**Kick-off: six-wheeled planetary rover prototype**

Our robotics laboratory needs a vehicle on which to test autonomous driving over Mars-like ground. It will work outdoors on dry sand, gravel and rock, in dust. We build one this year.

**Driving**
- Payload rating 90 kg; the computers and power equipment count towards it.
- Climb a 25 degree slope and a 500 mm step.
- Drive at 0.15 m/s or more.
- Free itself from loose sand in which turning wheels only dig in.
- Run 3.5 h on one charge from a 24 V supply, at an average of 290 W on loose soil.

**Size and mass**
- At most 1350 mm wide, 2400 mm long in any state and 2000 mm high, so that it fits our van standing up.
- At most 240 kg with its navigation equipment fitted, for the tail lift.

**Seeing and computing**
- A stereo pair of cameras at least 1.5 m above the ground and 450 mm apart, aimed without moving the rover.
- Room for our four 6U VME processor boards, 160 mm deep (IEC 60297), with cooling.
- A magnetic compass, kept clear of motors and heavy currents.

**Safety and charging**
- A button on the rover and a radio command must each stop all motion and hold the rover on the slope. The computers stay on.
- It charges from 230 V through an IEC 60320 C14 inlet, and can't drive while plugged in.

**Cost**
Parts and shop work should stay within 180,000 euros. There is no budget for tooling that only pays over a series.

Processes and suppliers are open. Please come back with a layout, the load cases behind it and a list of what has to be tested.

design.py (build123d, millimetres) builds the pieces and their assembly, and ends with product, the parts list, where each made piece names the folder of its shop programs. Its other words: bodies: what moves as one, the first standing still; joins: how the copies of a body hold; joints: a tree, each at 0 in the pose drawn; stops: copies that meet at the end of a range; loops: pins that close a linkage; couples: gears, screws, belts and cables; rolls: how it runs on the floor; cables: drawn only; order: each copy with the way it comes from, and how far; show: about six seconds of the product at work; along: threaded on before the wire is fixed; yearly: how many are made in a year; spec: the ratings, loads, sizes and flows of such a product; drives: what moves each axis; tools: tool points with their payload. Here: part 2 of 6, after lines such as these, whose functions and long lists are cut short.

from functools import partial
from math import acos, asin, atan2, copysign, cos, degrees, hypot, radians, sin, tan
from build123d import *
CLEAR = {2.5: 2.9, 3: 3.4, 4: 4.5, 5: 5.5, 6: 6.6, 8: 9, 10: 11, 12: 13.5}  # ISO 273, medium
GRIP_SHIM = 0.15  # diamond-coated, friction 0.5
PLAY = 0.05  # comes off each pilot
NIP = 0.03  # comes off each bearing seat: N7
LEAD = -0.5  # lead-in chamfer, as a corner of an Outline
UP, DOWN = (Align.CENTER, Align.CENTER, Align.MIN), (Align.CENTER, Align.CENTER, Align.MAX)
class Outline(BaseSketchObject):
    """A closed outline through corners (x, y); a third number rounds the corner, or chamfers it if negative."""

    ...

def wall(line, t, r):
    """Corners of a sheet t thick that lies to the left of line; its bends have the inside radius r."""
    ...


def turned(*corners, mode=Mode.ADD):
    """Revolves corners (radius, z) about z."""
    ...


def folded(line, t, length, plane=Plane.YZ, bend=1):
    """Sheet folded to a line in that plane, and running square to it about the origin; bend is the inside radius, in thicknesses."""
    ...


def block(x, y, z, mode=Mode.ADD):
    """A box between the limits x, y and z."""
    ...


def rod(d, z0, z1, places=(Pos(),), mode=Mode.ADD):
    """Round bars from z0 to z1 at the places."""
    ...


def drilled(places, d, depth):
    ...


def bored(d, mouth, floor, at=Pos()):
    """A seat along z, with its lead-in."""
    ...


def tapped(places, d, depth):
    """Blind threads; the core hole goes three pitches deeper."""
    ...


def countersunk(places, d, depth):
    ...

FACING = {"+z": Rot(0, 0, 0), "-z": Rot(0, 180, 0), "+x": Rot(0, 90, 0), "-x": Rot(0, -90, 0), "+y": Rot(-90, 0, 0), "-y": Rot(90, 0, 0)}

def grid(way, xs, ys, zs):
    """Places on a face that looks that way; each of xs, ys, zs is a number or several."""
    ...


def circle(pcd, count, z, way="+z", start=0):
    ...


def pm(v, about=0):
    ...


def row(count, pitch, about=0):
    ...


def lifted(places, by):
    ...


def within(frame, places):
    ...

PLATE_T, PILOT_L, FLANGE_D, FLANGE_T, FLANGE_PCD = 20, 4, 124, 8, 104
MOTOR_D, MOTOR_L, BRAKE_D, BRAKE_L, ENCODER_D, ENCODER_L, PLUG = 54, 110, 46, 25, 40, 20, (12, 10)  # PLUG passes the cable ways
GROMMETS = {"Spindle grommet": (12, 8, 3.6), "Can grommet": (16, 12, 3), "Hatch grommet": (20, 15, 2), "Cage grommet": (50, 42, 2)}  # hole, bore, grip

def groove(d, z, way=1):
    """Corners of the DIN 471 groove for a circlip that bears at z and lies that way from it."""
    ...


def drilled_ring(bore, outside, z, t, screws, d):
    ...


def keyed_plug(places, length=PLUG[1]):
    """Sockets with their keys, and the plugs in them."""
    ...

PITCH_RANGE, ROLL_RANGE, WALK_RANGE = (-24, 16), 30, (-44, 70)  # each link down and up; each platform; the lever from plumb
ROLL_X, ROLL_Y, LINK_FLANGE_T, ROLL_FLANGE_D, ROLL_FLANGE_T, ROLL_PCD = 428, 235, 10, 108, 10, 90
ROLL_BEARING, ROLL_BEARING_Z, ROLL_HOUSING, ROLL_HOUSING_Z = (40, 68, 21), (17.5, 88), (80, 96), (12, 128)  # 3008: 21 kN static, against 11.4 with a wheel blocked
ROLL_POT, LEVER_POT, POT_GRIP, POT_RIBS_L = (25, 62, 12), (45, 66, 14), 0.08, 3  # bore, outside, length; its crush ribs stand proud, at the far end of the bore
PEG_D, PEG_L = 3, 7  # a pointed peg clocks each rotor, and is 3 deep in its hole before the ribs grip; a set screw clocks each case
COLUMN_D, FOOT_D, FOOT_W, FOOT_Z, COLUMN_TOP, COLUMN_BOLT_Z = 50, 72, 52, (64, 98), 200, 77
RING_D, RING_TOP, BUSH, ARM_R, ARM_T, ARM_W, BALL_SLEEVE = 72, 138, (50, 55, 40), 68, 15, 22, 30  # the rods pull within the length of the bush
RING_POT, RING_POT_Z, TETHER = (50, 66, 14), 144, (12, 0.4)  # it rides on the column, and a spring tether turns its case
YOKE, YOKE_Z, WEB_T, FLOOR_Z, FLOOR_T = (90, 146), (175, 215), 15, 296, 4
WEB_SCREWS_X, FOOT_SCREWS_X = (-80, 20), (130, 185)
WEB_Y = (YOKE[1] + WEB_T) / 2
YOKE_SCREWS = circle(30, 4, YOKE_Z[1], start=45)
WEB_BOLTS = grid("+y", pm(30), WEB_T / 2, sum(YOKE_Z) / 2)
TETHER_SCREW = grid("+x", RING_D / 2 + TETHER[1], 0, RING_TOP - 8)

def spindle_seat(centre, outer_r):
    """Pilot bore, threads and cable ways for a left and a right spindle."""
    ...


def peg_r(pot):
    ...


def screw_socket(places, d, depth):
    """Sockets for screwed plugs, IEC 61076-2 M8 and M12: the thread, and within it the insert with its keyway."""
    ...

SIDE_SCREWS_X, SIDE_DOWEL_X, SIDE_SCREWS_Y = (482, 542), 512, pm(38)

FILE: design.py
def make_balance_ring():
    with BuildPart() as ring:
        with BuildSketch(Plane.XY.offset(FOOT_Z[1])) as arms:
            Circle(RING_D / 2)
            SlotCenterToCenter(2 * ARM_R, ARM_W, rotation=90)
            fillet(arms.vertices().filter_by(lambda v: abs(abs(v.X) - ARM_W / 2) < 0.01 and abs(v.Y) < RING_D / 2), 10)
        extrude(amount=ARM_T)
        rod(RING_D, FOOT_Z[1], RING_TOP)
        bored(BUSH[1], FOOT_Z[1], RING_TOP)
        drilled(lifted(TETHER_SCREW, -TETHER[1]), 4, (RING_D - BUSH[1]) / 2 + 1)
        drilled(grid("+z", 0, pm(ARM_R), FOOT_Z[1] + ARM_T), 10, ARM_T)
    return ring.part


def make_yoke():
    with BuildPart() as yoke:
        with BuildSketch(Plane.XY.offset(YOKE_Z[0])):
            RectangleRounded(*YOKE, 4)
            with GridLocations(1, 96, 1, 2):
                RectangleRounded(40, 30, 9, mode=Mode.SUBTRACT)  # cable ways
        extrude(amount=YOKE_Z[1] - YOKE_Z[0])
        bored(COLUMN_D, YOKE_Z[0], COLUMN_TOP)
        drilled(YOKE_SCREWS, CLEAR[8], YOKE_Z[1] - COLUMN_TOP)
        tapped([Rot(0, 0, a) * Pos(0, WEB_Y - WEB_T, 0) * at for a in (0, 180) for at in WEB_BOLTS], 8, 18)
    return yoke.part


def make_yoke_web():
    with BuildPart() as web:
        with BuildSketch(Plane.XZ):
            Outline((-45, YOKE_Z[0], 5), (45, YOKE_Z[0], 5), (196, FLOOR_Z - 32, 10), (196, FLOOR_Z), (-95, FLOOR_Z), (-95, FLOOR_Z - 32, 10))
            Outline((-42, 216, 8), (68, 216, 8), (150, FLOOR_Z - 28, 8), (-72, FLOOR_Z - 28, 8), mode=Mode.SUBTRACT)
        extrude(amount=WEB_T / 2, both=True)
        drilled(WEB_BOLTS, CLEAR[8], WEB_T)
        tapped(grid("+z", WEB_SCREWS_X + FOOT_SCREWS_X, 0, FLOOR_Z), 8, 18)
    return web.part


# ---------------------------------------------------------------- walking drive: about its own axis, y up, z toward the gear case
WALK_X, WALK_Y, LEVER_L, LEVER_W, LEVER_BOSS_R, LEVER_DISC_R = 674, 206, 203, 76, 58, 88
SIDE_START, SIDE_T, GEAR_CASE_R, MOTOR_BOSS_R = 470, 20, 70.5, 56
SIDE_Z = (ROLL_HOUSING[0] / 2, ROLL_HOUSING[0] / 2 + SIDE_T)
LEVER_BEARING, LEVER_BEARING_Z, LEVER_PCD = (60, 95, 18), (12.5, -63), 88  # 6012: 23 kN static, against 11.6 with a wheel blocked
STRAIN_WAVE_CUP_OD = 135  # circular spline outer diameter, h7
STRAIN_WAVE_CUP_W = 17  # circular spline width
STRAIN_WAVE_CUP_PCD = 120  # its bolt circle
STRAIN_WAVE_CUP_N = 12  # its screws, class 12.9; some makers drill 16 from size 17 up
STRAIN_WAVE_CUP_HOLE = 6.6  # its screw holes
STRAIN_WAVE_CUP_L = 53  # length over all
STRAIN_WAVE_CUP_PD = 101.6  # pitch diameter of the teeth
STRAIN_WAVE_CUP_BOSS = 64  # output boss diameter
STRAIN_WAVE_CUP_BORE = 32  # output boss bore, H7
STRAIN_WAVE_CUP_BPCD = 50  # output bolt circle
STRAIN_WAVE_CUP_BN = 8  # output screws
STRAIN_WAVE_CUP_BHOLE = 6.6  # output screw holes
STRAIN_WAVE_CUP_P = 7.4  # how far the input hub stands above the circular spline
STRAIN_WAVE_CUP_HUB = 31.4  # input hub diameter
STRAIN_WAVE_CUP_SHAFT = 14  # motor shaft bore, H7
STRAIN_WAVE_CUP_KEY = 5  # keyway width; 0: held by set screws alone
STRAIN_WAVE_CUP_KH = 2.3  # keyway depth in the hub
STRAIN_WAVE_CUP_SET = 5  # set screws in the hub, two at 90 degrees
SPLINE_D, SPLINE_W, SPLINE_PCD, CUP_D = STRAIN_WAVE_CUP_OD, STRAIN_WAVE_CUP_W, STRAIN_WAVE_CUP_PCD, round(STRAIN_WAVE_CUP_PD)
CUP_BOSS_D, CUP_BORE, CUP_PCD, INPUT_D = STRAIN_WAVE_CUP_BOSS, STRAIN_WAVE_CUP_BORE, STRAIN_WAVE_CUP_BPCD, STRAIN_WAVE_CUP_SHAFT
SPLINE_Z, CUP_BOSS_T, INPUT_KEY, INPUT_KEY_Z = 60, 8.5, (STRAIN_WAVE_CUP_KEY, 20), 72.5
WAVE_TOP = SPLINE_Z + SPLINE_W + STRAIN_WAVE_CUP_P
CUP_Z = WAVE_TOP - STRAIN_WAVE_CUP_L
GEAR_COVER_END, MOUNT_PCD, MOUNT_END, CAN_D, CAN_T, CAN_Z = 93, 104, -96, 84, 2, (-86, -233)
GEARMOTOR_D, GEARMOTOR_L, GEARMOTOR_PCD, GEARMOTOR_PILOT, GEARMOTOR_SHAFT, WALK_MOTOR_D = 56, 126, 42, 26, 12, 72
SPLINE_SEAT, WALK_POT_Z, END_FLOAT = SPLINE_Z + 3, -84.5, 0.1
CABLE_BUSH, POT_TURN = (11, 7.7, 8), -30  # hole, bore, length: it seals on the potentiometer's plug, which stands clear of the limit switches
MOTOR_PLUG, MOTOR_SOCKET_R = (12, 8, 9, 16, 31), 37  # thread, its length, stem, grip, length; the can slides over its socket, and it is screwed in from outside
INPUT_BEARING, INPUT_BEARING_Z, INPUT_SPACER_D = (15, 28, 7), (CUP_Z - 1, -45), 18  # 6902, both in the lever shaft, so that the wave generator runs true to the cup
COUPLING_D, COUPLING_HUB_L, COUPLING_Z, TENON, COUPLING_KEY = 32, 14, (-87, -48), (8, 4.5), (4, 12)  # Oldham, DIN 6885 A 4 x 4 x 12
LUG_ANGLE, LUG_R, LUG_W, SWITCH_R, SWITCH_L = 108, 74, 16, 66, 60  # the lever's lug trips a switch 1 degree past each end of its range
BEAM, BEAMS_X, BEAM_L, PADS_Y = 25, (560, 705), 440, pm(190)
TRAY_TOP, TRAY_T, TRAY_X, TRAY_W, PAD_T = 312, 3, (478, 835), 452, 4
WINDOWS_X, WINDOW = (sum(BEAMS_X) / 2, 772), (76, TRAY_W - 70)
BEAM_Y = TRAY_TOP - TRAY_T - BEAM
JUNCTION_X, JUNCTION_Y = 530 - WALK_X, ROLL_Y - WALK_Y
CLIP_BORE, CLIP_W, CLIP_T, CLIP_REACH = 13, 12, 1, 15  # P-clips hold each wheel's cables
LEVER_CLIP, BEAM_CLIP_Z, SIDE_CLIP_X = (-26.5, -80), 24, -72
# between the clips on lever and beam the cables lie in an open coil about the walking axis, between the side plates and inboard of the grousers:
# drawn tight round the gear boss they need 243 with the lever fully in, and less as it swings out, when the coil widens
COIL_L = 270

LEVER_SCREWS = circle(LEVER_PCD, 8, -PLATE_T / 2 - 8, "-z")
SPLINE_SCREWS = circle(SPLINE_PCD, 12, SPLINE_Z + SPLINE_W + 5)
CUP_SCREWS = circle(CUP_PCD, 8, CUP_Z + CUP_BOSS_T + 3)
MOUNT_SCREWS = circle(MOUNT_PCD, 6, -SIDE_Z[1] - 6, "-z", 30)
GEARMOTOR_SCREWS = circle(GEARMOTOR_PCD, 4, MOUNT_END + 8, start=45)
CAN_SCREWS = circle(CAN_D, 4, (CAN_Z[0] + MOUNT_END) / 2 - 1, "+x")
CAN_GLAND, HUB_SCREW = grid("-x", -CAN_D / 2, 0, -112), grid("+x", COUPLING_D / 2, 0, 9)
MOTOR_SOCKET = lifted(CAN_GLAND, MOTOR_SOCKET_R - CAN_D / 2)
LEVER_POT_PLACE = Pos(0, 0, WALK_POT_Z + LEVER_POT[2]) * FACING["-z"]
LEVER_POT_SCREW, MOUNT_GLAND = ([at] for at in circle(CAN_D, 2, WALK_POT_Z + LEVER_POT[2] / 2, "+x", POT_TURN))
SWITCH_PLACES = [Rot(0, 0, LUG_ANGLE + end + side * (1 + degrees(asin(LUG_W / 2 / SWITCH_R)))) * Pos(SWITCH_R, 0, -SIDE_Z[1]) * FACING["-z"] for end, side in zip(WALK_RANGE, (-1, 1))]


def side_places(way, xs):
    return grid("+z" if way > 0 else "-z", [x - WALK_X for x in xs], [y + JUNCTION_Y for y in SIDE_SCREWS_Y], way * SIDE_Z[1])


def junction_screws(way, z=SIDE_Z[1]):
    return grid("+z" if way > 0 else "-z", pm(50, JUNCTION_X), JUNCTION_Y, way * z)


def lever_clip(way):
    """On a face of the lever; one screw holds the clips of both."""
    return Pos(*LEVER_CLIP, way * PLATE_T / 2) * FACING["+z" if way > 0 else "-z"] * Rot(0, 0, 90)


def beam_clip(way):
    """Under the outer beam of the tray."""
    return Pos(BEAMS_X[1] - WALK_X, BEAM_Y - WALK_Y, way * BEAM_CLIP_Z) * FACING["-y"] * Rot(0, 0, 90 * way)


def side_clip(way):
    """On the upper edge of a side plate."""
    return Pos(SIDE_CLIP_X, BEAM_Y - WALK_Y, way * sum(SIDE_Z) / 2) * FACING["+y"]


CLIP_FOOT, CLIP_SCREW = Pos(-CLIP_REACH, 0, 0), Pos(-CLIP_REACH, 0, 2 * CLIP_T)


def make_cable_clip():
    r = CLIP_BORE / 2 + CLIP_T
    with BuildPart() as clip:
        rod(2 * r, -CLIP_W / 2, CLIP_W / 2, grid("+y", 0, 0, r))
        block((-CLIP_REACH - 6, 0), pm(CLIP_W / 2), (0, 2 * CLIP_T))
        rod(CLIP_BORE, -CLIP_W, CLIP_W, grid("+y", 0, 0, r), Mode.SUBTRACT)
        drilled([CLIP_SCREW], CLEAR[4], 2 * CLIP_T)
    return clip.part


def side_plate(way, boss_r):
    """The arm and boss that both sides of the walking drive share."""
    start, top, bottom = SIDE_START - WALK_X, BEAM_Y - WALK_Y, JUNCTION_Y - ROLL_HOUSING[1] / 2
    with BuildSketch(Plane.XY.offset(way * SIDE_Z[0])) as outline:
        Circle(boss_r)
        Outline((start, bottom, 4), (46, bottom), (46, top, 4), (start, top, 4))
        fillet(outline.vertices().filter_by(lambda v: abs(hypot(v.X, v.Y) - boss_r) < 0.01 and abs(v.Y) > 1), 12)
    extrude(outline.sketch, amount=way * SIDE_T)
    with BuildSketch(Plane.XY.offset(way * SIDE_Z[1])) as pocket:
        with Locations((JUNCTION_X, JUNCTION_Y)):
            RectangleRounded(80, 52, 8)
    extrude(pocket.sketch, amount=-way * (SIDE_T - 5), mode=Mode.SUBTRACT)
    drilled(side_places(way, SIDE_SCREWS_X), CLEAR[8], SIDE_T)
    drilled(side_places(way, [SIDE_DOWEL_X]), 6, SIDE_T)
    tapped(junction_screws(way), 4, 10)
    tapped([side_clip(way) * CLIP_FOOT], 4, 10)
    tapped(grid("+y", [x - WALK_X for x in BEAMS_X], top, way * sum(SIDE_Z) / 2), 6, 14)


def make_gear_side():
    with BuildPart() as side:
        side_plate(1, GEAR_CASE_R)
        rod(CUP_D + 12, PLATE_T / 2 + 1, SIDE_Z[0])
        rod(2 * GEAR_CASE_R, SIDE_Z[1], SPLINE_SEAT)
        for d, z in ((LEVER_BEARING[1] - 5, 0), (CUP_D + 3, LEVER_BEARING_Z[0] + LEVER_BEARING[2])):
            rod(d, z, SPLINE_SEAT, mode=Mode.SUBTRACT)
        bored(LEVER_BEARING[1] - NIP, LEVER_BEARING_Z[0] + LEVER_BEARING[2], LEVER_BEARING_Z[0])
        bored(SPLINE_D + PLAY, SPLINE_SEAT, SPLINE_Z)
        tapped(circle(SPLINE_PCD, 12, SPLINE_Z), 6, 14.5)
    return side.part


def make_motor_side():
    with BuildPart() as side:
        side_plate(-1, MOTOR_BOSS_R)
        rod(LEVER_BEARING[1] - 5, 0, -SIDE_Z[1], mode=Mode.SUBTRACT)
        bored(LEVER_BEARING[1] - NIP, -SIDE_Z[1], LEVER_BEARING_Z[1] + LEVER_BEARING[2])
        tapped(lifted(MOUNT_SCREWS, -6), 4, 12)
        drilled(SWITCH_PLACES, 8.2, SIDE_T)
    return side.part


def make_limit_switch():
    face = PLATE_T / 2 + 1 - SIDE_Z[1]
    with BuildPart() as switch:
        rod(8, face, face + SWITCH_L)
        rod(6, face + SWITCH_L, face + SWITCH_L + 8)
    return switch.part


def make_lever():
    with BuildPart() as lever:
        with BuildSketch() as outline:
            Circle(LEVER_BOSS_R)
            Rectangle(LEVER_W, LEVER_L, align=(Align.CENTER, Align.MAX))
            with Locations((0, -LEVER_L)):
                Circle(LEVER_DISC_R)
            fillet(outline.vertices().filter_by(lambda v: abs(abs(v.X) - LEVER_W / 2) < 0.01), 20)
            with Locations(Rot(0, 0, LUG_ANGLE)):
                RectangleRounded(LUG_R, LUG_W, 2, align=(Align.MIN, Align.CENTER))
            fillet(outline.vertices().filter_by(lambda v: v.Y > 0 and abs(hypot(v.X, v.Y) - LEVER_BOSS_R) < 0.01), 9)
            with Locations((0, -92)):
                SlotOverall(64, 30, rotation=90, mode=Mode.SUBTRACT)
        extrude(amount=PLATE_T / 2, both=True)
        bored(LEVER_BEARING[0] + 1, -PLATE_T / 2, PLATE_T / 2)
        drilled(lifted(LEVER_SCREWS, -8), 8, PLATE_T)
        drilled([lever_clip(1) * CLIP_FOOT], CLEAR[4], PLATE_T)
        spindle_seat(Pos(0, -LEVER_L), LEVER_DISC_R)
    return lever.part


def make_lever_shaft():  # located by the bearing on the motor side, afloat in the other
    r, face, bore, small, room = LEVER_BEARING[0] / 2, PLATE_T / 2, 12, (INPUT_BEARING[1] - 0.02) / 2, COUPLING_D / 2 + 1.5
    shoulder, end, pilot, seat = LEVER_BEARING_Z[1] + LEVER_BEARING[2], WALK_POT_Z + LEVER_POT[2] + 0.5, r + 0.5 - PLAY / 2, CUP_Z - GRIP_SHIM
    tip, floor = INPUT_BEARING_Z[0] + INPUT_BEARING[2], INPUT_BEARING_Z[1] + INPUT_BEARING[2] + END_FLOAT
    with BuildPart() as shaft:
        turned((room, WALK_POT_Z, LEAD), (LEVER_POT[0] / 2, WALK_POT_Z, LEAD), (LEVER_POT[0] / 2, end), (r, end, LEAD), *groove(LEVER_BEARING[0], LEVER_BEARING_Z[1], -1), (r, shoulder), (r + 3, shoulder),
               (r + 3, -face - 8), (52, -face - 8, LEAD), (52, -face, LEAD), (pilot, -face), (pilot, face), (r, face + 1), (r, seat, LEAD), ((CUP_BORE - PLAY) / 2, seat), ((CUP_BORE - PLAY) / 2, tip, LEAD),
               (small, tip, LEAD), (small, INPUT_BEARING_Z[0]), (bore, INPUT_BEARING_Z[0]), (bore, floor), (small, floor), (small, INPUT_BEARING_Z[1], LEAD), (room, INPUT_BEARING_Z[1]))
        drilled(LEVER_SCREWS, CLEAR[8], 8)
        tapped(circle(CUP_PCD, 8, seat), 6, 15)
        drilled(grid("-z", -peg_r(LEVER_POT), 0, end), PEG_D, PEG_L)
    return shaft.part


def make_cup_washer():
    return drilled_ring(CUP_BORE, CUP_BOSS_D, CUP_Z + CUP_BOSS_T, 3, CUP_SCREWS, 6)


def make_cup_shim():
    return drilled_ring(CUP_BORE + 0.5, LEVER_BEARING[0] - 1, CUP_Z - GRIP_SHIM, GRIP_SHIM, CUP_SCREWS, 6)


def keyseat(d, key, z):
    """DIN 6885 A seat on the +x side of a shaft."""
    with BuildSketch(Plane.YZ.offset(d / 2 - 0.6 * key[0])) as seat:
        with Locations((0, z)):
            SlotOverall(key[1], key[0], rotation=90)
    extrude(seat.sketch, amount=key[0], mode=Mode.SUBTRACT)


def make_input_shaft():  # the end screw clamps bearings, spacers and wave generator against its collar
    start, stub, journal, r = COUPLING_Z[1] - COUPLING_HUB_L, (GEARMOTOR_SHAFT - 0.02) / 2, INPUT_BEARING[0] / 2, (INPUT_D - 0.02) / 2
    with BuildPart() as shaft:
        turned((0, start), (stub, start, LEAD), (stub, COUPLING_Z[1]), (INPUT_SPACER_D / 2, COUPLING_Z[1]), (INPUT_SPACER_D / 2, INPUT_BEARING_Z[1]), (journal, INPUT_BEARING_Z[1]),
               (journal, SPLINE_Z - 1), (r, SPLINE_Z - 0.5), (r, WAVE_TOP - 0.4, LEAD), (0, WAVE_TOP - 0.4))
        keyseat(INPUT_D, INPUT_KEY, INPUT_KEY_Z)
        keyseat(GEARMOTOR_SHAFT, COUPLING_KEY, start + COUPLING_HUB_L / 2)
        tapped([Pos(0, 0, WAVE_TOP - 0.4)], 4, 10)
    return shaft.part


def make_input_spacer():
    return ring(INPUT_BEARING[0] + 0.2, INPUT_SPACER_D, INPUT_BEARING_Z[1] + INPUT_BEARING[2], INPUT_BEARING_Z[0])


def make_input_sleeve():  # sets the depth of the wave generator in the cup
    return ring(INPUT_BEARING[0] + 0.2, INPUT_SPACER_D, INPUT_BEARING_Z[0] + INPUT_BEARING[2], SPLINE_Z)


def make_coupling_hub():
    with BuildPart() as hub:
        rod(COUPLING_D, 0, COUPLING_HUB_L + TENON[1])
        for side in (1, -1):
            block(pm(COUPLING_D), (side * TENON[0] / 2, side * COUPLING_D), (COUPLING_HUB_L, COUPLING_D), Mode.SUBTRACT)
        rod(GEARMOTOR_SHAFT, 0, COUPLING_D, mode=Mode.SUBTRACT)
        block((0, GEARMOTOR_SHAFT / 2 + 1.8), pm(COUPLING_KEY[0] / 2), (0, COUPLING_D), Mode.SUBTRACT)
        drilled(HUB_SCREW, 4, COUPLING_D / 2)
    return hub.part


def make_coupling_disc():
    z0, z1 = COUPLING_Z[0] + COUPLING_HUB_L, COUPLING_Z[1] - COUPLING_HUB_L
    with BuildPart() as disc:
        rod(COUPLING_D, z0, z1)
        block(pm(COUPLING_D), pm(TENON[0] / 2), (z0, z0 + TENON[1] + 0.3), Mode.SUBTRACT)
        block(pm(TENON[0] / 2), pm(COUPLING_D), (z1, z1 - TENON[1] - 0.3), Mode.SUBTRACT)
    return disc.part


def make_gear_cover():
    seat, r = SPLINE_Z + SPLINE_W, SPLINE_D / 2 + 0.1
    with BuildPart() as cover:
        turned((r, SPLINE_SEAT + 0.5), (GEAR_CASE_R, SPLINE_SEAT + 0.5), (GEAR_CASE_R, seat + 11, 3), (50, seat + 11), (48, GEAR_COVER_END, 2), (0, GEAR_COVER_END),
               (0, GEAR_COVER_END - 4), (44, GEAR_COVER_END - 4), (44, seat + 4), (52, seat + 4), (52, seat), (r, seat))
        drilled(SPLINE_SCREWS, CLEAR[6], 5)
        rod(11, 0, 8, SPLINE_SCREWS, Mode.SUBTRACT)
    return cover.part


def make_motor_mount():
    face, pilot, spigot, floor, pot = -SIDE_Z[1], (LEVER_BEARING[1] + PLAY) / 2, CAN_D / 2 - CAN_T - 0.1, MOUNT_END + 8, LEVER_POT[1] / 2
    with BuildPart() as mount:
        turned((GEARMOTOR_PILOT / 2, MOUNT_END), (spigot, MOUNT_END, LEAD), (spigot, CAN_Z[0]), (CAN_D / 2, CAN_Z[0]), (CAN_D / 2, face - 6), (MOTOR_BOSS_R, face - 6, LEAD), (MOTOR_BOSS_R, face),
               (pilot, face, LEAD), (pilot, LEVER_BEARING_Z[1]), (38.5, LEVER_BEARING_Z[1]), (38.5, WALK_POT_Z + LEVER_POT[2] + 1), (pot, WALK_POT_Z + LEVER_POT[2] + 1, LEAD), (pot, WALK_POT_Z - 0.5),
               (pot - 3, WALK_POT_Z - 0.5), (pot - 3, floor), (GEARMOTOR_PILOT / 2, floor))
        drilled(MOUNT_SCREWS, CLEAR[4], 6)
        drilled(GEARMOTOR_SCREWS, CLEAR[4], 8)
        tapped(lifted(CAN_SCREWS, -CAN_T), 4, 8)
        drilled(MOUNT_GLAND, CABLE_BUSH[0], 10)
        drilled(LEVER_POT_SCREW, 4, 10)
    return mount.part


CAN_LINE = [(0, CAN_Z[1]), (26, CAN_Z[1]), (CAN_D / 2, CAN_Z[1] + 24), (CAN_D / 2, CAN_Z[0])]


def make_motor_can():
    with BuildPart() as can:
        turned(*wall(CAN_LINE, CAN_T, 2 * CAN_T))
        drilled(CAN_SCREWS, CLEAR[4], CAN_T + 1)
        drilled(CAN_GLAND, GROMMETS["Can grommet"][0], CAN_T + 1)
    return can.part


def make_tray_beam():
    with BuildPart() as beam:
        Box(BEAM, BEAM_L, BEAM)
        drilled(grid("+z", 0, pm(sum(SIDE_Z) / 2) + PADS_Y, BEAM / 2), CLEAR[6], BEAM)
        tapped(grid("-z", 0, pm(BEAM_CLIP_Z - CLIP_REACH), -BEAM / 2), 4, 10)  # for cable clips
    return beam.part


def make_tray():
    with BuildPart() as tray:
        with BuildSketch(Plane.XY.offset(TRAY_TOP)):
            with Locations((sum(TRAY_X) / 2, 0)):
                RectangleRounded(TRAY_X[1] - TRAY_X[0], TRAY_W, 8)
            with Locations(*[(x, 0) for x in WINDOWS_X]):
                RectangleRounded(*WINDOW, 15, mode=Mode.SUBTRACT)
        extrude(amount=-TRAY_T)
        drilled(grid("+z", BEAMS_X, pm(sum(SIDE_Z) / 2) + PADS_Y, TRAY_TOP), CLEAR[6], TRAY_T)
    return tray.part


def make_strain_wave_cup_circular_spline():
    with BuildPart() as ring:
        Cylinder(STRAIN_WAVE_CUP_OD / 2, STRAIN_WAVE_CUP_W, align=(Align.CENTER, Align.CENTER, Align.MIN))
        chamfer(ring.edges().filter_by(GeomType.CIRCLE), 0.01 * STRAIN_WAVE_CUP_OD)
        Hole(0.501 * STRAIN_WAVE_CUP_PD)  # the fine teeth (0.2 to 1 mm high) are drawn as smooth faces
        with PolarLocations(STRAIN_WAVE_CUP_PCD / 2, STRAIN_WAVE_CUP_N):
            Hole(STRAIN_WAVE_CUP_HOLE / 2)
    return ring.part


def make_strain_wave_cup_flexspline():
    r, t = 0.4965 * STRAIN_WAVE_CUP_PD, 0.012 * STRAIN_WAVE_CUP_PD  # outside radius and wall of the cup
    low, b = STRAIN_WAVE_CUP_P + STRAIN_WAVE_CUP_W - STRAIN_WAVE_CUP_L, STRAIN_WAVE_CUP_BOSS / 2
    with BuildPart() as cup:
        with BuildSketch(Plane.XZ):
            with BuildLine():
                Polyline((0, low), (b, low), (b, low + t / 2), (r - 4 * t, low + t / 2), (r - t / 2, low + 4 * t), (r - t / 2, -t), (r, 0), (r, STRAIN_WAVE_CUP_W),
                         (r - 1.5 * t, STRAIN_WAVE_CUP_W), (r - 1.5 * t, -t), (r - 1.5 * t, low + 4.5 * t), (r - 4.5 * t, low + 1.5 * t), (b, low + 1.5 * t), (b, low + 7 * t), (0, low + 7 * t), close=True)
            make_face()
        revolve(axis=Axis.Z)
        Hole(STRAIN_WAVE_CUP_BORE / 2)
        with PolarLocations(STRAIN_WAVE_CUP_BPCD / 2, STRAIN_WAVE_CUP_BN):
            Hole(STRAIN_WAVE_CUP_BHOLE / 2)
    return cup.part


def make_strain_wave_cup_wave_generator():
    ball, mid = 0.07 * STRAIN_WAVE_CUP_PD, 0.41 * STRAIN_WAVE_CUP_PD  # balls of the thin bearing and their circle; its ellipse (a few tenths) isn't drawn
    up = (Align.CENTER, Align.CENTER, Align.MAX)
    with BuildPart() as plug:
        with Locations((0, 0, STRAIN_WAVE_CUP_W - 0.3)):
            Cylinder(0.475 * STRAIN_WAVE_CUP_PD, STRAIN_WAVE_CUP_W - 0.3, align=up)
        with BuildSketch(Plane.XY.offset(STRAIN_WAVE_CUP_W)):  # gap between the races, where the balls show
            Circle(mid + 0.4 * ball)
            Circle(mid - 0.4 * ball, mode=Mode.SUBTRACT)
        extrude(amount=-STRAIN_WAVE_CUP_W / 2, mode=Mode.SUBTRACT)
        with Locations((0, 0, STRAIN_WAVE_CUP_W / 2)):
            with PolarLocations(mid, 23):
                Sphere(ball / 2)
        with Locations((0, 0, STRAIN_WAVE_CUP_W + STRAIN_WAVE_CUP_P)):
            Cylinder(STRAIN_WAVE_CUP_HUB / 2, STRAIN_WAVE_CUP_W + STRAIN_WAVE_CUP_P, align=up)
            Hole(STRAIN_WAVE_CUP_SHAFT / 2)
            if STRAIN_WAVE_CUP_KEY:
                with Locations((0, STRAIN_WAVE_CUP_SHAFT / 4 + STRAIN_WAVE_CUP_KH / 2, 0)):
                    Box(STRAIN_WAVE_CUP_KEY, STRAIN_WAVE_CUP_SHAFT / 2 + STRAIN_WAVE_CUP_KH, 3 * (STRAIN_WAVE_CUP_W + STRAIN_WAVE_CUP_P), mode=Mode.SUBTRACT)
        with Locations(Location((0, -STRAIN_WAVE_CUP_HUB / 4, STRAIN_WAVE_CUP_W + STRAIN_WAVE_CUP_P / 2), (90, 0, 0)), Location((STRAIN_WAVE_CUP_HUB / 4, 0, STRAIN_WAVE_CUP_W + STRAIN_WAVE_CUP_P / 2), (0, 90, 0))):
            Cylinder(STRAIN_WAVE_CUP_SET / 2, STRAIN_WAVE_CUP_HUB / 2, mode=Mode.SUBTRACT)
    return plug.part


def make_walking_motor():
    end = MOUNT_END - GEARMOTOR_L
    with BuildPart() as motor:
        turned((0, end), (BRAKE_D / 2, end, 2), (BRAKE_D / 2, end + 22), (WALK_MOTOR_D / 2, end + 22, -2), (WALK_MOTOR_D / 2, MOUNT_END - 40, -2), (GEARMOTOR_D / 2, MOUNT_END - 40), (GEARMOTOR_D / 2, MOUNT_END, LEAD),
               ((GEARMOTOR_PILOT - PLAY) / 2, MOUNT_END), ((GEARMOTOR_PILOT - PLAY) / 2, MOUNT_END + 3, LEAD), (GEARMOTOR_SHAFT / 2 + 0.05, MOUNT_END + 3), (GEARMOTOR_SHAFT / 2 + 0.05, MOUNT_END - 20), (0, MOUNT_END - 20))
        tapped(lifted(GEARMOTOR_SCREWS, -8), 4, 10)
        rod(MOTOR_PLUG[0] + 2, GEARMOTOR_D / 2 - MOTOR_SOCKET_R - 2, 0, MOTOR_SOCKET)
        screw_socket(MOTOR_SOCKET, *MOTOR_PLUG[:2])
    return motor.part


def make_walking_motor_shaft():
    with BuildPart() as shaft:
        rod(GEARMOTOR_SHAFT - 0.02, MOUNT_END - 19.9, COUPLING_Z[0] + COUPLING_HUB_L)
        keyseat(GEARMOTOR_SHAFT, COUPLING_KEY, COUPLING_Z[0] + COUPLING_HUB_L / 2)
    return shaft.part


JUNCTION_PLUGS, SENSOR_PLUGS = row(4, 23), grid("+y", row(4, 13), 24, 14)


def make_junction_block():
    with BuildPart() as junction:
        block(pm(56), pm(24), (0, 4))
        block(pm(45), pm(24), (0, 24))
        rod(20, 24, 42, grid("+z", JUNCTION_PLUGS, 0, 0))
        rod(13, 42, 52, grid("+z", JUNCTION_PLUGS, 0, 0))
        for x, key in zip(JUNCTION_PLUGS, (90, 270, 270, 90)):  # the axis cable's two plugs are keyed otherwise than the battery string's
            with Locations(Pos(x, 0, 24) * Rot(0, 0, key) * Pos(10, 0, 0)):
                Box(2, 3, 8, align=UP)
        keyed_plug(SENSOR_PLUGS)
        drilled(grid("+z", pm(50), 0, 4), CLEAR[4], 4)
    return junction.part


def make_rod_end():
    with BuildPart() as end:
        Cylinder(17, 10)
        rod(15, 13, 43, [FACING["+x"]])
        Sphere(12.05, mode=Mode.SUBTRACT)
        drilled(grid("+x", 43, 0, 0), 10, 24)
    return end.part


def make_rod_end_ball():
    with BuildPart() as ball:
        Sphere(12)
        Cylinder(7, BALL_SLEEVE)
        Cylinder(5.05, BALL_SLEEVE, mode=Mode.SUBTRACT)
    return ball.part


# ---------------------------------------------------------------- middle deck and mast: x to the rear, z up from the middle axle
SHEET_T, POST, FLOOR_TOP, FLOOR_WINDOW = 2, 25, FLOOR_Z + FLOOR_T, (170, 116, 12)
DECK_Z, DECK_T, DECK_X, DECK_W, FLOOR_X = 531, 3, (-138, 144), 466, (-135, 196)
CAGE_X, CAGE_Y, CAGE_L, CAGE_DEPTH = 3, 200, 230, 100
RAIL, RAIL_L, RAIL_GAUGE, RAIL_EDGE_X = (15, 30), CAGE_L - 2 * SHEET_T, 15, pm(37)
CAGE_RAILS_Z = (FLOOR_TOP + RAIL[1] / 2, 387, DECK_Z - RAIL[1] / 2)
MODULE_W, MODULE_H, MODULE_LEG, MODULES_X = 56, 128, (90, 96), row(4, RAIL_L / 4)  # 3U plug-in units
MODULE_Z, MODULE_GAUGE = sum(CAGE_RAILS_Z[1:]) / 2, CAGE_RAILS_Z[2] - CAGE_RAILS_Z[1] - RAIL_GAUGE
BOARD, BOARD_T, BOARD_HOLES, STANDOFF_L = (80, 92), 1.6, [(x, y) for x in (-34, 26) for y in pm(41)], 8
TERMINAL, TERMINALS_Y, TERMINAL_X, TERMINAL_PITCH, TERMINAL_WAYS = (32, 32.5, 15), pm(17.5), 30, 5.08, 6  # MSTB 2,5 plug in its header
HEADER, TERMINAL_CODES = (12, 8.6), {"Supply terminal": 0, "Axis terminal": 5}  # the way that carries the coding key
LOW_PANEL_H, LOW_PANEL_Z, LOW_PANEL_GAUGE = 86, sum(CAGE_RAILS_Z[:2]) / 2 - 7.5, CAGE_RAILS_Z[1] - CAGE_RAILS_Z[0] - RAIL_GAUGE
FRONT_POST_X, FRONT_POST_Y = -119.5, pm(72)
COMPASS, COMPASS_SINK, INCLINOMETER_AT = (80, 76), 2, (-74, 180)  # its screws' heads are sunk into the stand's bar
STAND_X, STAND_Y, TIE_Z, TIE = -35, pm(60), 780, 20
MAST_X, MAST_TOP, MAST_WALL, MAST_FOOT, HEAD_BAR = 157.5, 1382, 4, (75, 40, 10), (30, 15)
MAST_PLATE_Z, MAST_PLATE_SCREWS_Z, SIGNAL_SCREWS_Z, RIBBON_Z, RIBBON_H, RIBBON_Y = (840, 1085), (860, 1065), (340, 500), 445, 80, 178
MAST_BACK = MAST_X + POST / 2
MAST_BOXES = {"Head controller": ((38, 150, 84), 15, 962), "Video splitter": ((34, 76, 66), 28, 876)}  # size, y, z
TILT_Z, TILT, BRACKET_TOP, CAMERA_BAR, CAMERAS_Y, CAMERA, LENS_Z = 93, -12, 36, (40, 610, 8), pm(272), (67, 44, 44), 14
PAN_RANGE, TILT_RANGE = 150, (-45, 30)

BOARD_PLACE = Plane((STANDOFF_L - MODULE_W / 2, -BOARD[0] / 2 - 2, 0), x_dir=(0, 1, 0), z_dir=(1, 0, 0)).location
CAGE_SCREWS = [at for way, x in (("+x", 1), ("-x", -1)) for z in CAGE_RAILS_Z for at in grid(way, x * CAGE_L / 2, -RAIL[0] / 2, pm(RAIL_GAUGE / 2, z))]
CAGE_HOLE = grid("-y", 0, -CAGE_DEPTH, LOW_PANEL_Z + 10)
BUS_BLOCK_AT = Plane((-50, -CAGE_DEPTH, 350), x_dir=(1, 0, 0), z_dir=(0, 1, 0)).location
FEED_BLOCK_AT = Pos(-28, -40, FLOOR_TOP) * FACING["-z"] * Rot(0, 0, 90)  # under each cage; each board's feed has a terminal of its own there
LOW_PANEL_SCREWS = grid("+z", (MODULES_X[0], MODULES_X[-1]), pm(LOW_PANEL_GAUGE / 2, 7.5), SHEET_T)
RAIL_TOPS = [(CAGE_X + x, y) for x in RAIL_EDGE_X for y in pm(CAGE_Y - RAIL[0] / 2)]
DECK_SCREWS = [Pos(x, y, DECK_Z + DECK_T) for x, y in RAIL_TOPS + [(FRONT_POST_X, y) for y in FRONT_POST_Y]]
COMPASS_SCREWS = grid("-z", 0, pm(25), COMPASS_SINK - TIE / 2)  # from the middle of the stand's bar
INCLINOMETER_SCREWS = grid("-z", pm(20, INCLINOMETER_AT[0]), INCLINOMETER_AT[1], DECK_Z)
MAST_PLATE_SCREWS = grid("+x", MAST_BACK + SHEET_T, pm(WEB_Y), MAST_PLATE_SCREWS_Z)
HEAD_SCREWS = grid("-z", 0, pm(25), -HEAD_BAR[1])
BRACKET_SCREWS = grid("+z", pm(12), pm(18), BRACKET_TOP + CAMERA_BAR[2])
CAMERA_SCREWS = grid("+z", (-6, 12), 0, BRACKET_TOP + CAMERA_BAR[2])

# parts in panels: the cut-out (a thread's diameter, or width and height), then the places
# each circuit has a connector of its own, whose plug enters no other: its contacts, and the angle from its master key to its second key
CODINGS = {"Round connector": (8, 70), "Power connector": (2, 110), "Bus connector": (2, 150), "String connector": (4, 210), "Stop connector": (6, 250)}
CUTOUTS = {**dict.fromkeys(CODINGS, 22), "Stop button": 22, "Main switch": 22, "Control knob": 12, "Panel socket": 12, "Toggle switch": 12, "Pilot lamp": 12, "Fuse holder": 12,
           "String breaker": 12, "Reset button": 12, "Flap switch": 12, "Rocker switch": (27, 19), "Panel meter": (52, 42)}
RIGHT_PANEL = {"Power connector": [(MODULES_X[0], 7.5)], "Bus connector": [(MODULES_X[2], 7.5)], "String connector": [(x, 7.5) for x in MODULES_X[1::2]],  # drive rail, battery bus; middle strings, rear strings
               "String breaker": [(x, y) for x in (0, RAIL_L / 4) for y in (18, -3)]}
LEFT_PANEL = {"Rocker switch": [(-62, -2)], "Control knob": [(18, 18)], "Pilot lamp": [(18, -3)], "Fuse holder": [(x, y) for x in (48, 72) for y in (18, -3)]}
TEST_SOCKETS, TEST_SOCKET = [(x, y) for x in (90, 104) for y in row(4, 10, 7.5)], (6, 12)  # plus and return of each fused pair; hole, length behind
SWITCH_PLATE = {"Rocker switch": [(-188, 16), (-188, -18)], "Main switch": [(-106, -8)], "Toggle switch": [(-52, 16), (-52, -20)], "Pilot lamp": [(-26, 16), (-26, -20)],
                "Stop button": [(16, -4)], "Panel meter": [(78, 0), (154, 0)], "Reset button": [(118, -34)]}
SUPPLY_PLATE = {"Rocker switch": [(-78, 0), (42, 0)], "Control knob": [(-34, -4), (4, -4)], "Panel socket": [(-180, 0), (-142, 0)]}  # one for each converter
POWER_PANEL = {"Power connector": [(-60, -62)], "Bus connector": [(0, -62)], "Round connector": [(60, -62)], "Stop connector": [(180, -62)],  # drive rail, battery bus, instruments, radio stop
               "String connector": [(-120, -62), (120, -62)], "String breaker": [(-120, -20), (120, -20)]}
RACK_PANEL = {"Round connector": [(x, y) for x in (-70, 60) for y in (-70, 10)], "Panel socket": [(x, y) for x in row(4, 44) for y in (60, 95)]}


def cutouts(frame, parts, t):
    """Holes for the parts of a panel whose outer face is z = 0 of frame."""
    for name, spots in parts.items():
        places, size = [frame * Pos(x, y) for x, y in spots], CUTOUTS[name]
        if isinstance(size, tuple):
            with Locations(*places):
                Box(*size, 2 * t, mode=Mode.SUBTRACT)
        else:
            drilled(places, size + 0.3, t)


def make_floor():
    with BuildPart() as floor:
        with BuildSketch(Plane.XY.offset(FLOOR_Z)):
            half = [(FLOOR_X[0], CAGE_Y, 3), (CAGE_X + CAGE_L / 2 + 2, CAGE_Y, 3), (FLOOR_X[1], 102, 3), (FLOOR_X[1], 58, 3), (110, 58, 10)]
            Outline(*half, *[(x, -y, r) for x, y, r in half[::-1]])
            RectangleRounded(*FLOOR_WINDOW, mode=Mode.SUBTRACT)
        extrude(amount=FLOOR_T)
        drilled(grid("+z", WEB_SCREWS_X + FOOT_SCREWS_X, pm(WEB_Y), FLOOR_TOP), CLEAR[8], FLOOR_T)
        drilled(grid("+z", FRONT_POST_X, FRONT_POST_Y, FLOOR_TOP), CLEAR[6], FLOOR_T)
        drilled([Pos(x, y, FLOOR_TOP) for x, y in RAIL_TOPS], CLEAR[4], FLOOR_T)
        for y, turn in ((CAGE_Y, 0), (-CAGE_Y, 180)):
            drilled(within(Pos(CAGE_X, y) * Rot(0, 0, turn) * FEED_BLOCK_AT, unit_screws("Feed block", FLOOR_T)), CLEAR[4], FLOOR_T)
    return floor.part

def make_edge_trim():  # keeps the harness from chafing in the floor's window
    length, width, r = FLOOR_WINDOW
    with BuildPart() as trim:
        for z, t, lap in ((FLOOR_TOP, 1.5, 6), (FLOOR_Z, FLOOR_T, 0), (FLOOR_Z - 1.5, 1.5, 1)):
            with BuildSketch(Plane.XY.offset(z)):
                RectangleRounded(length + 2 * lap, width + 2 * lap, r + lap)
                RectangleRounded(length - 3, width - 3, r - 1.5, mode=Mode.SUBTRACT)
            extrude(amount=t)
    return trim.part


def cage(rear):
    """Open toward +y; rear is the end, 1 or -1, where the ribbon cable goes in."""
    with BuildPart() as shell:
        with BuildSketch(Plane.XY.offset(FLOOR_TOP)):
            Outline(*wall([(-CAGE_L / 2, 0), (-CAGE_L / 2, -CAGE_DEPTH), (CAGE_L / 2, -CAGE_DEPTH), (CAGE_L / 2, 0)], SHEET_T, SHEET_T))
        extrude(amount=DECK_Z - FLOOR_TOP)
        drilled(CAGE_SCREWS, CLEAR[4], SHEET_T)
        drilled(CAGE_HOLE, GROMMETS["Cage grommet"][0], SHEET_T)
        drilled(within(BUS_BLOCK_AT, unit_screws("Bus block", SHEET_T)), CLEAR[4], SHEET_T)
        block(pm(3, rear * CAGE_L / 2), pm(2, RIBBON_Y - CAGE_Y), pm(RIBBON_H / 2 + 1, RIBBON_Z), Mode.SUBTRACT)
    return shell.part


def make_left_cage():
    return cage(-1)


def make_right_cage():
    return cage(1)


def make_cage_rail():
    with BuildPart() as rail:
        Box(RAIL_L, *RAIL)
        drilled(grid("+y", MODULES_X, RAIL[0] / 2, pm(RAIL_GAUGE / 2)), 4, RAIL[0])
        for way, side in (("+", 1), ("-", -1)):
            tapped(grid(way + "x", side * RAIL_L / 2, 0, pm(RAIL_GAUGE / 2)), 4, 10)
            tapped(grid(way + "z", RAIL_EDGE_X, 0, side * RAIL[1] / 2), 4, 11)
    return rail.part


def make_module_panel():
    edge, board = -MODULE_W / 2, STANDOFF_L - MODULE_W / 2 + BOARD_T
    with BuildPart() as panel:
        folded([(-edge, SHEET_T), (edge, SHEET_T), (edge, SHEET_T - MODULE_LEG[0])], SHEET_T, MODULE_H, Plane.XY)
        for side in (1, -1):
            block((edge - 1, edge + 2 * SHEET_T + 1), (5, -MODULE_LEG[0]), (side * MODULE_LEG[1] / 2, side * MODULE_H), Mode.SUBTRACT)
        block((board - 0.6, board + TERMINAL[2] + 0.6), (-1, 3), pm(TERMINALS_Y[1] + TERMINAL[1] / 2 + 0.5), Mode.SUBTRACT)
        drilled(grid("+y", 0, SHEET_T, pm(MODULE_GAUGE / 2)), CLEAR[4], SHEET_T)
        drilled(grid("+y", -16, SHEET_T, 47), 3, SHEET_T)
        block(pm(1, 23), (0, SHEET_T), (12, 32), Mode.SUBTRACT)
        drilled([BOARD_PLACE * Pos(x, y, SHEET_T - STANDOFF_L) for x, y in BOARD_HOLES], 4.2, SHEET_T)
    return panel.part


def make_servo_board():
    with BuildPart() as board:
        Box(*BOARD, BOARD_T, align=UP)
        drilled([Pos(x, y, BOARD_T) for x, y in BOARD_HOLES], 3.2, BOARD_T)
    return board.part


def low_panel(parts):
    with BuildPart() as panel:
        Box(RAIL_L, LOW_PANEL_H, SHEET_T, align=UP)
        drilled(LOW_PANEL_SCREWS, CLEAR[4], SHEET_T)
        cutouts(Pos(0, 0, SHEET_T), parts, SHEET_T)
    return panel.part


def make_fuse_panel():
    with BuildPart() as panel:
        add(low_panel(LEFT_PANEL))
        drilled([Pos(x, y, SHEET_T) for x, y in TEST_SOCKETS], TEST_SOCKET[0], SHEET_T)
        drilled(grid("+z", 34, row(5, 7), SHEET_T), 3, SHEET_T)
        block(pm(4, -8), (-30, 5), (0, SHEET_T), Mode.SUBTRACT)
    return panel.part


def make_connector_panel():
    return low_panel(RIGHT_PANEL)


def make_front_post():
    with BuildPart() as post:
        block(pm(POST / 2), pm(POST / 2), (FLOOR_TOP, DECK_Z))
        tapped(grid("-z", 0, 0, FLOOR_TOP), 6, 14)
        tapped(grid("+z", 0, 0, DECK_Z), 4, 11)
    return post.part


def make_deck():
    with BuildPart() as deck:
        block(DECK_X, pm(DECK_W / 2), (DECK_Z, DECK_Z + DECK_T))
        fillet(deck.edges().filter_by(Axis.Z), 2)
        countersunk(DECK_SCREWS, 4, DECK_T)
        drilled(grid("-z", STAND_X, STAND_Y, DECK_Z), CLEAR[6], DECK_T)
        drilled(INCLINOMETER_SCREWS, CLEAR[4], DECK_T)
    return deck.part


def make_stand_post():
    ends = (DECK_Z + DECK_T, TIE_Z - TIE / 2)
    with BuildPart() as post:
        block(pm(POST / 2), pm(POST / 2), ends)
        tapped(grid("-z", 0, 0, ends[0]) + grid("+z", 0, 0, ends[1]), 6, 15)
        drilled(grid("+y", 0, POST / 2, 680), 5.5, POST)
    return post.part


def make_stand_bar():
    with BuildPart() as bar:
        Box(POST, 2 * STAND_Y[1] + POST, TIE)
        drilled(grid("+z", 0, STAND_Y, TIE / 2), CLEAR[6], TIE)
        drilled(lifted(COMPASS_SCREWS, COMPASS_SINK), 9, COMPASS_SINK)
        drilled(COMPASS_SCREWS, CLEAR[4], TIE)
        drilled(grid("+x", POST / 2, 0, 0), CLEAR[6], POST)
    return bar.part


def make_tie_bar():
    ends = (STAND_X + POST / 2, MAST_X - POST / 2)
    with BuildPart() as bar:
        block(ends, pm(TIE / 2), pm(TIE / 2))
        tapped(grid("-x", ends[0], 0, 0) + grid("+x", ends[1], 0, 0), 6, 14)
    return bar.part


def make_mast_upright():
    foot = FLOOR_TOP + MAST_FOOT[2]
    with BuildPart() as upright:
        with BuildSketch(Plane.XY.offset(foot)):
            RectangleRounded(POST, POST, 1)
            Rectangle(POST - 2 * MAST_WALL, POST - 2 * MAST_WALL, mode=Mode.SUBTRACT)
        extrude(amount=MAST_TOP - HEAD_BAR[1] - foot)
        drilled(grid("+x", POST / 2, 0, MAST_PLATE_SCREWS_Z + SIGNAL_SCREWS_Z), 4, MAST_WALL + 1)
        drilled(grid("+y", 0, POST / 2, TIE_Z), 5.5, POST)
    return upright.part


def make_mast_foot():
    with BuildPart() as foot:
        Box(*MAST_FOOT, align=UP)
        fillet(foot.edges().filter_by(Axis.Z), 5)
        drilled(grid("+z", [x - MAST_X for x in FOOT_SCREWS_X], 0, MAST_FOOT[2]), CLEAR[8], MAST_FOOT[2])
    return foot.part


def make_mast_rung():
    with BuildPart() as rung:
        Box(POST, 2 * WEB_Y - POST, TIE)
        drilled(grid("+x", POST / 2, 0, 0), CLEAR[6], POST)
    return rung.part


def make_mast_head_bar():
    with BuildPart() as bar:
        Box(HEAD_BAR[0], 2 * WEB_Y + POST, HEAD_BAR[1])
        drilled(lifted(HEAD_SCREWS, -HEAD_BAR[1] / 2), CLEAR[6], HEAD_BAR[1])
    return bar.part


def mast_box_screws(name):
    size, y, z = MAST_BOXES[name]
    return grid("-x", MAST_BACK, pm(22, y), z)


def make_mast_plate():
    with BuildPart() as plate:
        block((MAST_BACK, MAST_BACK + SHEET_T), pm(WEB_Y + POST / 2), MAST_PLATE_Z)
        drilled(MAST_PLATE_SCREWS + [at for name in MAST_BOXES for at in mast_box_screws(name)], CLEAR[4], SHEET_T)
    return plate.part


def make_camera_bar():
    with BuildPart() as bar:
        block(pm(CAMERA_BAR[0] / 2), pm(CAMERA_BAR[1] / 2), (BRACKET_TOP, BRACKET_TOP + CAMERA_BAR[2]))
        drilled(BRACKET_SCREWS + [Pos(0, y, 0) * at for y in CAMERAS_Y for at in CAMERA_SCREWS], CLEAR[4], CAMERA_BAR[2])
    return bar.part


def make_pan_base():
    with BuildPart() as base:
        block(pm(40), pm(38), (0, 40))
        block((40, 72), (-38, 4), (0, 40))  # stepper
        chamfer(base.edges().filter_by(Axis.X), 1.5)
        drilled([Pos(0, 0, 40)], 20.1, 20)
        rod(14, 0, 14, grid("+x", 72, -17, 22))
        tapped(lifted(HEAD_SCREWS, -HEAD_BAR[1]), 6, 12)
    return base.part


def make_pan_body():
    with BuildPart() as body:
        block((-36, 22), pm(22), (40.1, TILT_Z))
        block((22, 62), (-22, 20), (46, 86))  # stepper
        rod(10, 0, 8, grid("+x", 62, 0, 66))
        rod(44, -22, 22, grid("+y", 0, 0, TILT_Z))
        rod(20, 20.1, 41)
        drilled(grid("+y", 0, 22, TILT_Z), 10.1, 44)
    return body.part


def make_tilt_bracket():
    with BuildPart() as bracket:
        block(pm(20), pm(28), (28, BRACKET_TOP))
        for side in (1, -1):
            block(pm(14), (side * 22.1, side * 28), (0, 28))
            rod(28, side * 22.1, side * 28, [FACING["+y"]])
        rod(10, -30, 30, [FACING["+y"]])
        drilled(lifted(BRACKET_SCREWS, -CAMERA_BAR[2]), 4, 8)
    return bracket.part


def make_camera():  # C-mount lens toward -x
    lens = grid("-x", -14, 0, LENS_Z)
    with BuildPart() as camera:
        block((-14, CAMERA[0] - 14), pm(CAMERA[1] / 2), (BRACKET_TOP - CAMERA[2], BRACKET_TOP))
        fillet(camera.edges().filter_by(Axis.X), 3)
        rod(30, 0, 24, lens)
        rod(36, 0, 5, lens)
        rod(40, 22, 40, lens)
        rod(33, 34, 40, lens, Mode.SUBTRACT)
        rod(11, -CAMERA[0] - 16, 0, lens)
        rod(9, -CAMERA[0] - 12, 0, grid("-x", -14, 0, LENS_Z + 13))
        tapped(lifted(CAMERA_SCREWS, -CAMERA_BAR[2]), 4, 9)
    return camera.part


def mast_box(name):
    size, y, z = MAST_BOXES[name]
    with BuildPart() as box:
        block((MAST_BACK + SHEET_T, MAST_BACK + SHEET_T + size[0]), pm(size[1] / 2, y), pm(size[2] / 2, z))
        fillet(box.edges().filter_by(Axis.X), 3)
        tapped(lifted(mast_box_screws(name), -SHEET_T), 4, 9)
    return box.part


def make_compass():  # stands on the stand's bar, clear of the currents in the cages
    d, height = COMPASS
    with BuildPart() as compass:
        rod(d, TIE / 2, TIE / 2 + height)
        fillet(compass.edges().sort_by(Axis.Z)[-1], 7)
        rod(22, 0, 62, grid("+x", 0, 0, (TIE + height) / 2))
        tapped(lifted(COMPASS_SCREWS, COMPASS_SINK - TIE), 4, 9)
    return compass.part


def make_inclinometer():
    x, y = INCLINOMETER_AT
    with BuildPart() as sensor:
        block(pm(31, x), pm(32, y), (DECK_Z + DECK_T, DECK_Z + DECK_T + 50))
        fillet(sensor.edges().filter_by(Axis.Z), 3)
        block(pm(35, x), pm(36, y), (DECK_Z + DECK_T, DECK_Z + DECK_T + 5))
        rod(14, 0, 30, grid("+x", x + 31, y, DECK_Z + 32))
        tapped(lifted(INCLINOMETER_SCREWS, -DECK_T), 4, 9)
    return sensor.part


SIGNAL_Z = pm(70, sum(SIGNAL_SCREWS_Z) / 2)
SIGNAL_SCREWS = grid("+x", MAST_BACK + 3, pm(WEB_Y), SIGNAL_SCREWS_Z)


def make_signal_box():
    with BuildPart() as box:
        block((MAST_BACK, MAST_BACK + 3), pm(WEB_Y + POST / 2), pm(88, sum(SIGNAL_SCREWS_Z) / 2))
        block((MAST_BACK, MAST_BACK + 36), pm(WEB_Y + POST / 2), SIGNAL_Z)
        drilled(SIGNAL_SCREWS, CLEAR[4], 3)
    return box.part


def make_ribbon_cable():
    with BuildPart() as ribbon:
        with BuildSketch():
            Outline(*wall([(MAST_BACK + 20, WEB_Y + POST / 2), (MAST_BACK + 20, 112), (222, 165), (200, 222), (140, RIBBON_Y + 0.6), (CAGE_X + CAGE_L / 2 - SHEET_T, RIBBON_Y + 0.6)], 1.2, 16))
        extrude(amount=RIBBON_H / 2, both=True)
    return ribbon.part


def terminal(name):
    ways = row(TERMINAL_WAYS, TERMINAL_PITCH)
    with BuildPart() as part:
        block((0, HEADER[0]), pm(TERMINAL[1] / 2), (0, HEADER[1]))
        block((HEADER[0], TERMINAL[0]), pm(TERMINAL[1] / 2), (0, TERMINAL[2]))
        block((4, HEADER[0]), pm(0.8, ways[TERMINAL_CODES[name]]), (HEADER[1], HEADER[1] + 1.5))
        drilled(grid("+x", TERMINAL[0], ways, 5), 3, 6)
        drilled(grid("+z", TERMINAL[0] - 6, ways, TERMINAL[2]), 3.6, 3)
    return part.part


# ---------------------------------------------------------------- front case: x outward, z up from its underside
CASE, CASE_X, CASE_SKIN, CASE_RECESS, CASE_LIP = (508, 518, 207), 618, 2.5, 10, 22
GRIP_Z, GRIP_DEPTH, TRIM_H, TRIM_T, NAME_PLATE, INLET_X = (104, 142), 16, 42, 1, (310, 76), -174
CASE_WALL_Z = (CASE_SKIN, CASE[2] - CASE_SKIN)
SIDE_FACE, END_FACE, WALL_SCREWS = CASE[1] / 2 - TRIM_T, CASE[0] / 2 - CASE_RECESS, pm(120)
SIDE_L, END_L = CASE[0] - 2 * POST - 0.6, CASE[1] - 2 * POST - 0.6
CASE_POSTS = [(x, y) for x in pm((CASE[0] - POST) / 2) for y in pm((CASE[1] - POST) / 2)]
LID_SPOTS = CASE_POSTS + [(x, y) for x in WALL_SCREWS for y in pm(SIDE_FACE - 14)] + [(x, y) for x in pm(END_FACE - 14) for y in WALL_SCREWS]
END_PANEL_FACE = Plane((0, END_FACE, CASE[2] / 2), x_dir=(-1, 0, 0), z_dir=(0, 1, 0)).location
INLET, INLET_CUTOUT, INLET_GAUGE, INLET_PLATE = (50, 24, 3), (27.5, 20), 40, (88, 28)  # IEC 60320 C14, screwed
INLET_PLACE = Pos(INLET_X, SIDE_FACE - GRIP_DEPTH, sum(GRIP_Z) / 2) * FACING["+y"]
INLET_SCREWS = grid("+z", pm(INLET_GAUGE / 2), 0, INLET[2])
FLAP_PLACE, FLAP_Y, FLAP_HINGE_Y, FLAP_T, FLAP_SWITCH_X = INLET_PLACE * Pos(0, 0, GRIP_DEPTH), (-37, 28), -22, 2, 35  # it closes the grip over the inlet; y points down
FLAP_SCREWS = grid("+z", pm(36), -30, FLAP_T)
RACK_UNIT, FACIA_W, FACIA_FOOT, FACIA_GAUGE, FACIA_WINDOW = 44.45, 464, -77, 448, (420, 162)  # FOOT: from the middle of the control panel
FACIAS = {"Switch plate": (SWITCH_PLATE, 2, [3]), "Supply plate": (SUPPLY_PLATE, 1, [0.5, 1.5])}  # its parts, its height and the middle of each copy, in rack units
UNITS = {"Converter": (97, 160, 38), "Charger": (110, 200, 50), "Contactor": (50, 60, 70), "Fuse block": (50, 150, 35),
         "Bus block": (40, 60, 35), "Feed block": (40, 100, 25), "Safety relay": (70, 90, 60), "Brake chopper": (70, 90, 45)}
CASE_UNITS = {"Converter": [(20, -100), (20, 100)], "Charger": [(-122, 110)], "Contactor": [(-150, -130)], "Fuse block": [(135, 0)],
              "Bus block": [(-75, -50)], "Safety relay": [(160, -165)], "Brake chopper": [(160, 165)]}
UNIT_FOOT_T = 3
SIDE_STUD, FACIA_STUD = Pos(INLET_X + 70, SIDE_FACE, 170) * FACING["-y"], Pos(198, 0) * Rot(0, 0, 90) * FACING["-z"]
EARTH_STUDS = {"Case base": [Pos(-205, 205)], "Case lid": [Pos(-205, 150, CASE[2]) * FACING["-z"]], "Inlet side": [SIDE_STUD], "Case side": [SIDE_STUD],
               "Control panel": [Pos(150, END_FACE, 17) * FACING["-y"]], "Power panel": [Pos(205, END_FACE, 170) * FACING["-y"]],
               **{name: [FACIA_STUD] for name in FACIAS}}  # flush outside, and masked from the paint; the inlet's earth has the base's to itself
STUD_L, TOOTHED_T, NUT_H, LUG_T = 16, 0.5, 3.2, 0.8
EARTH_BAR, EARTH_BAR_AT, EARTH_BAR_FOOT_T, EARTH_WAYS = (100, 9, 12), Pos(5, 222), 3, row(10, 10)  # on two more studs of the base; one wire to each way
EARTH_BAR_STUDS = grid("+z", pm(EARTH_BAR[0] / 2 + 7), 0, 0)
CHARGER_EARTH = (-40, 88, 6)  # its housing's earth terminal: x, y, height


def unit_screws(name, z=UNIT_FOOT_T):
    return grid("+z", 0, pm(UNITS[name][1] / 2 + 7), z)


def make_case_base():
    with BuildPart() as base:
        Box(CASE[0], CASE[1], CASE_SKIN, align=UP)
        drilled([Pos(x, y, CASE_SKIN) for x, y in LID_SPOTS], CLEAR[3], CASE_SKIN)
        drilled(grid("+z", [x - CASE_X for x in BEAMS_X], PADS_Y, CASE_SKIN), CLEAR[6], CASE_SKIN)
        drilled([Pos(x, y) * at for name, spots in CASE_UNITS.items() for x, y in spots for at in unit_screws(name, CASE_SKIN)], CLEAR[4], CASE_SKIN)
        rod(4, 0, CASE_SKIN, EARTH_STUDS["Case base"] + within(EARTH_BAR_AT, EARTH_BAR_STUDS), Mode.SUBTRACT)
    return base.part


def make_case_lid():
    with BuildPart() as lid:
        Box(CASE[0], CASE[1], CASE_SKIN, align=DOWN)
        countersunk([Pos(x, y) for x, y in LID_SPOTS], 3, CASE_SKIN)
        rod(4, 0, CASE_SKIN, within(Pos(0, 0, -CASE[2]), EARTH_STUDS["Case lid"]), Mode.SUBTRACT)
    return lid.part
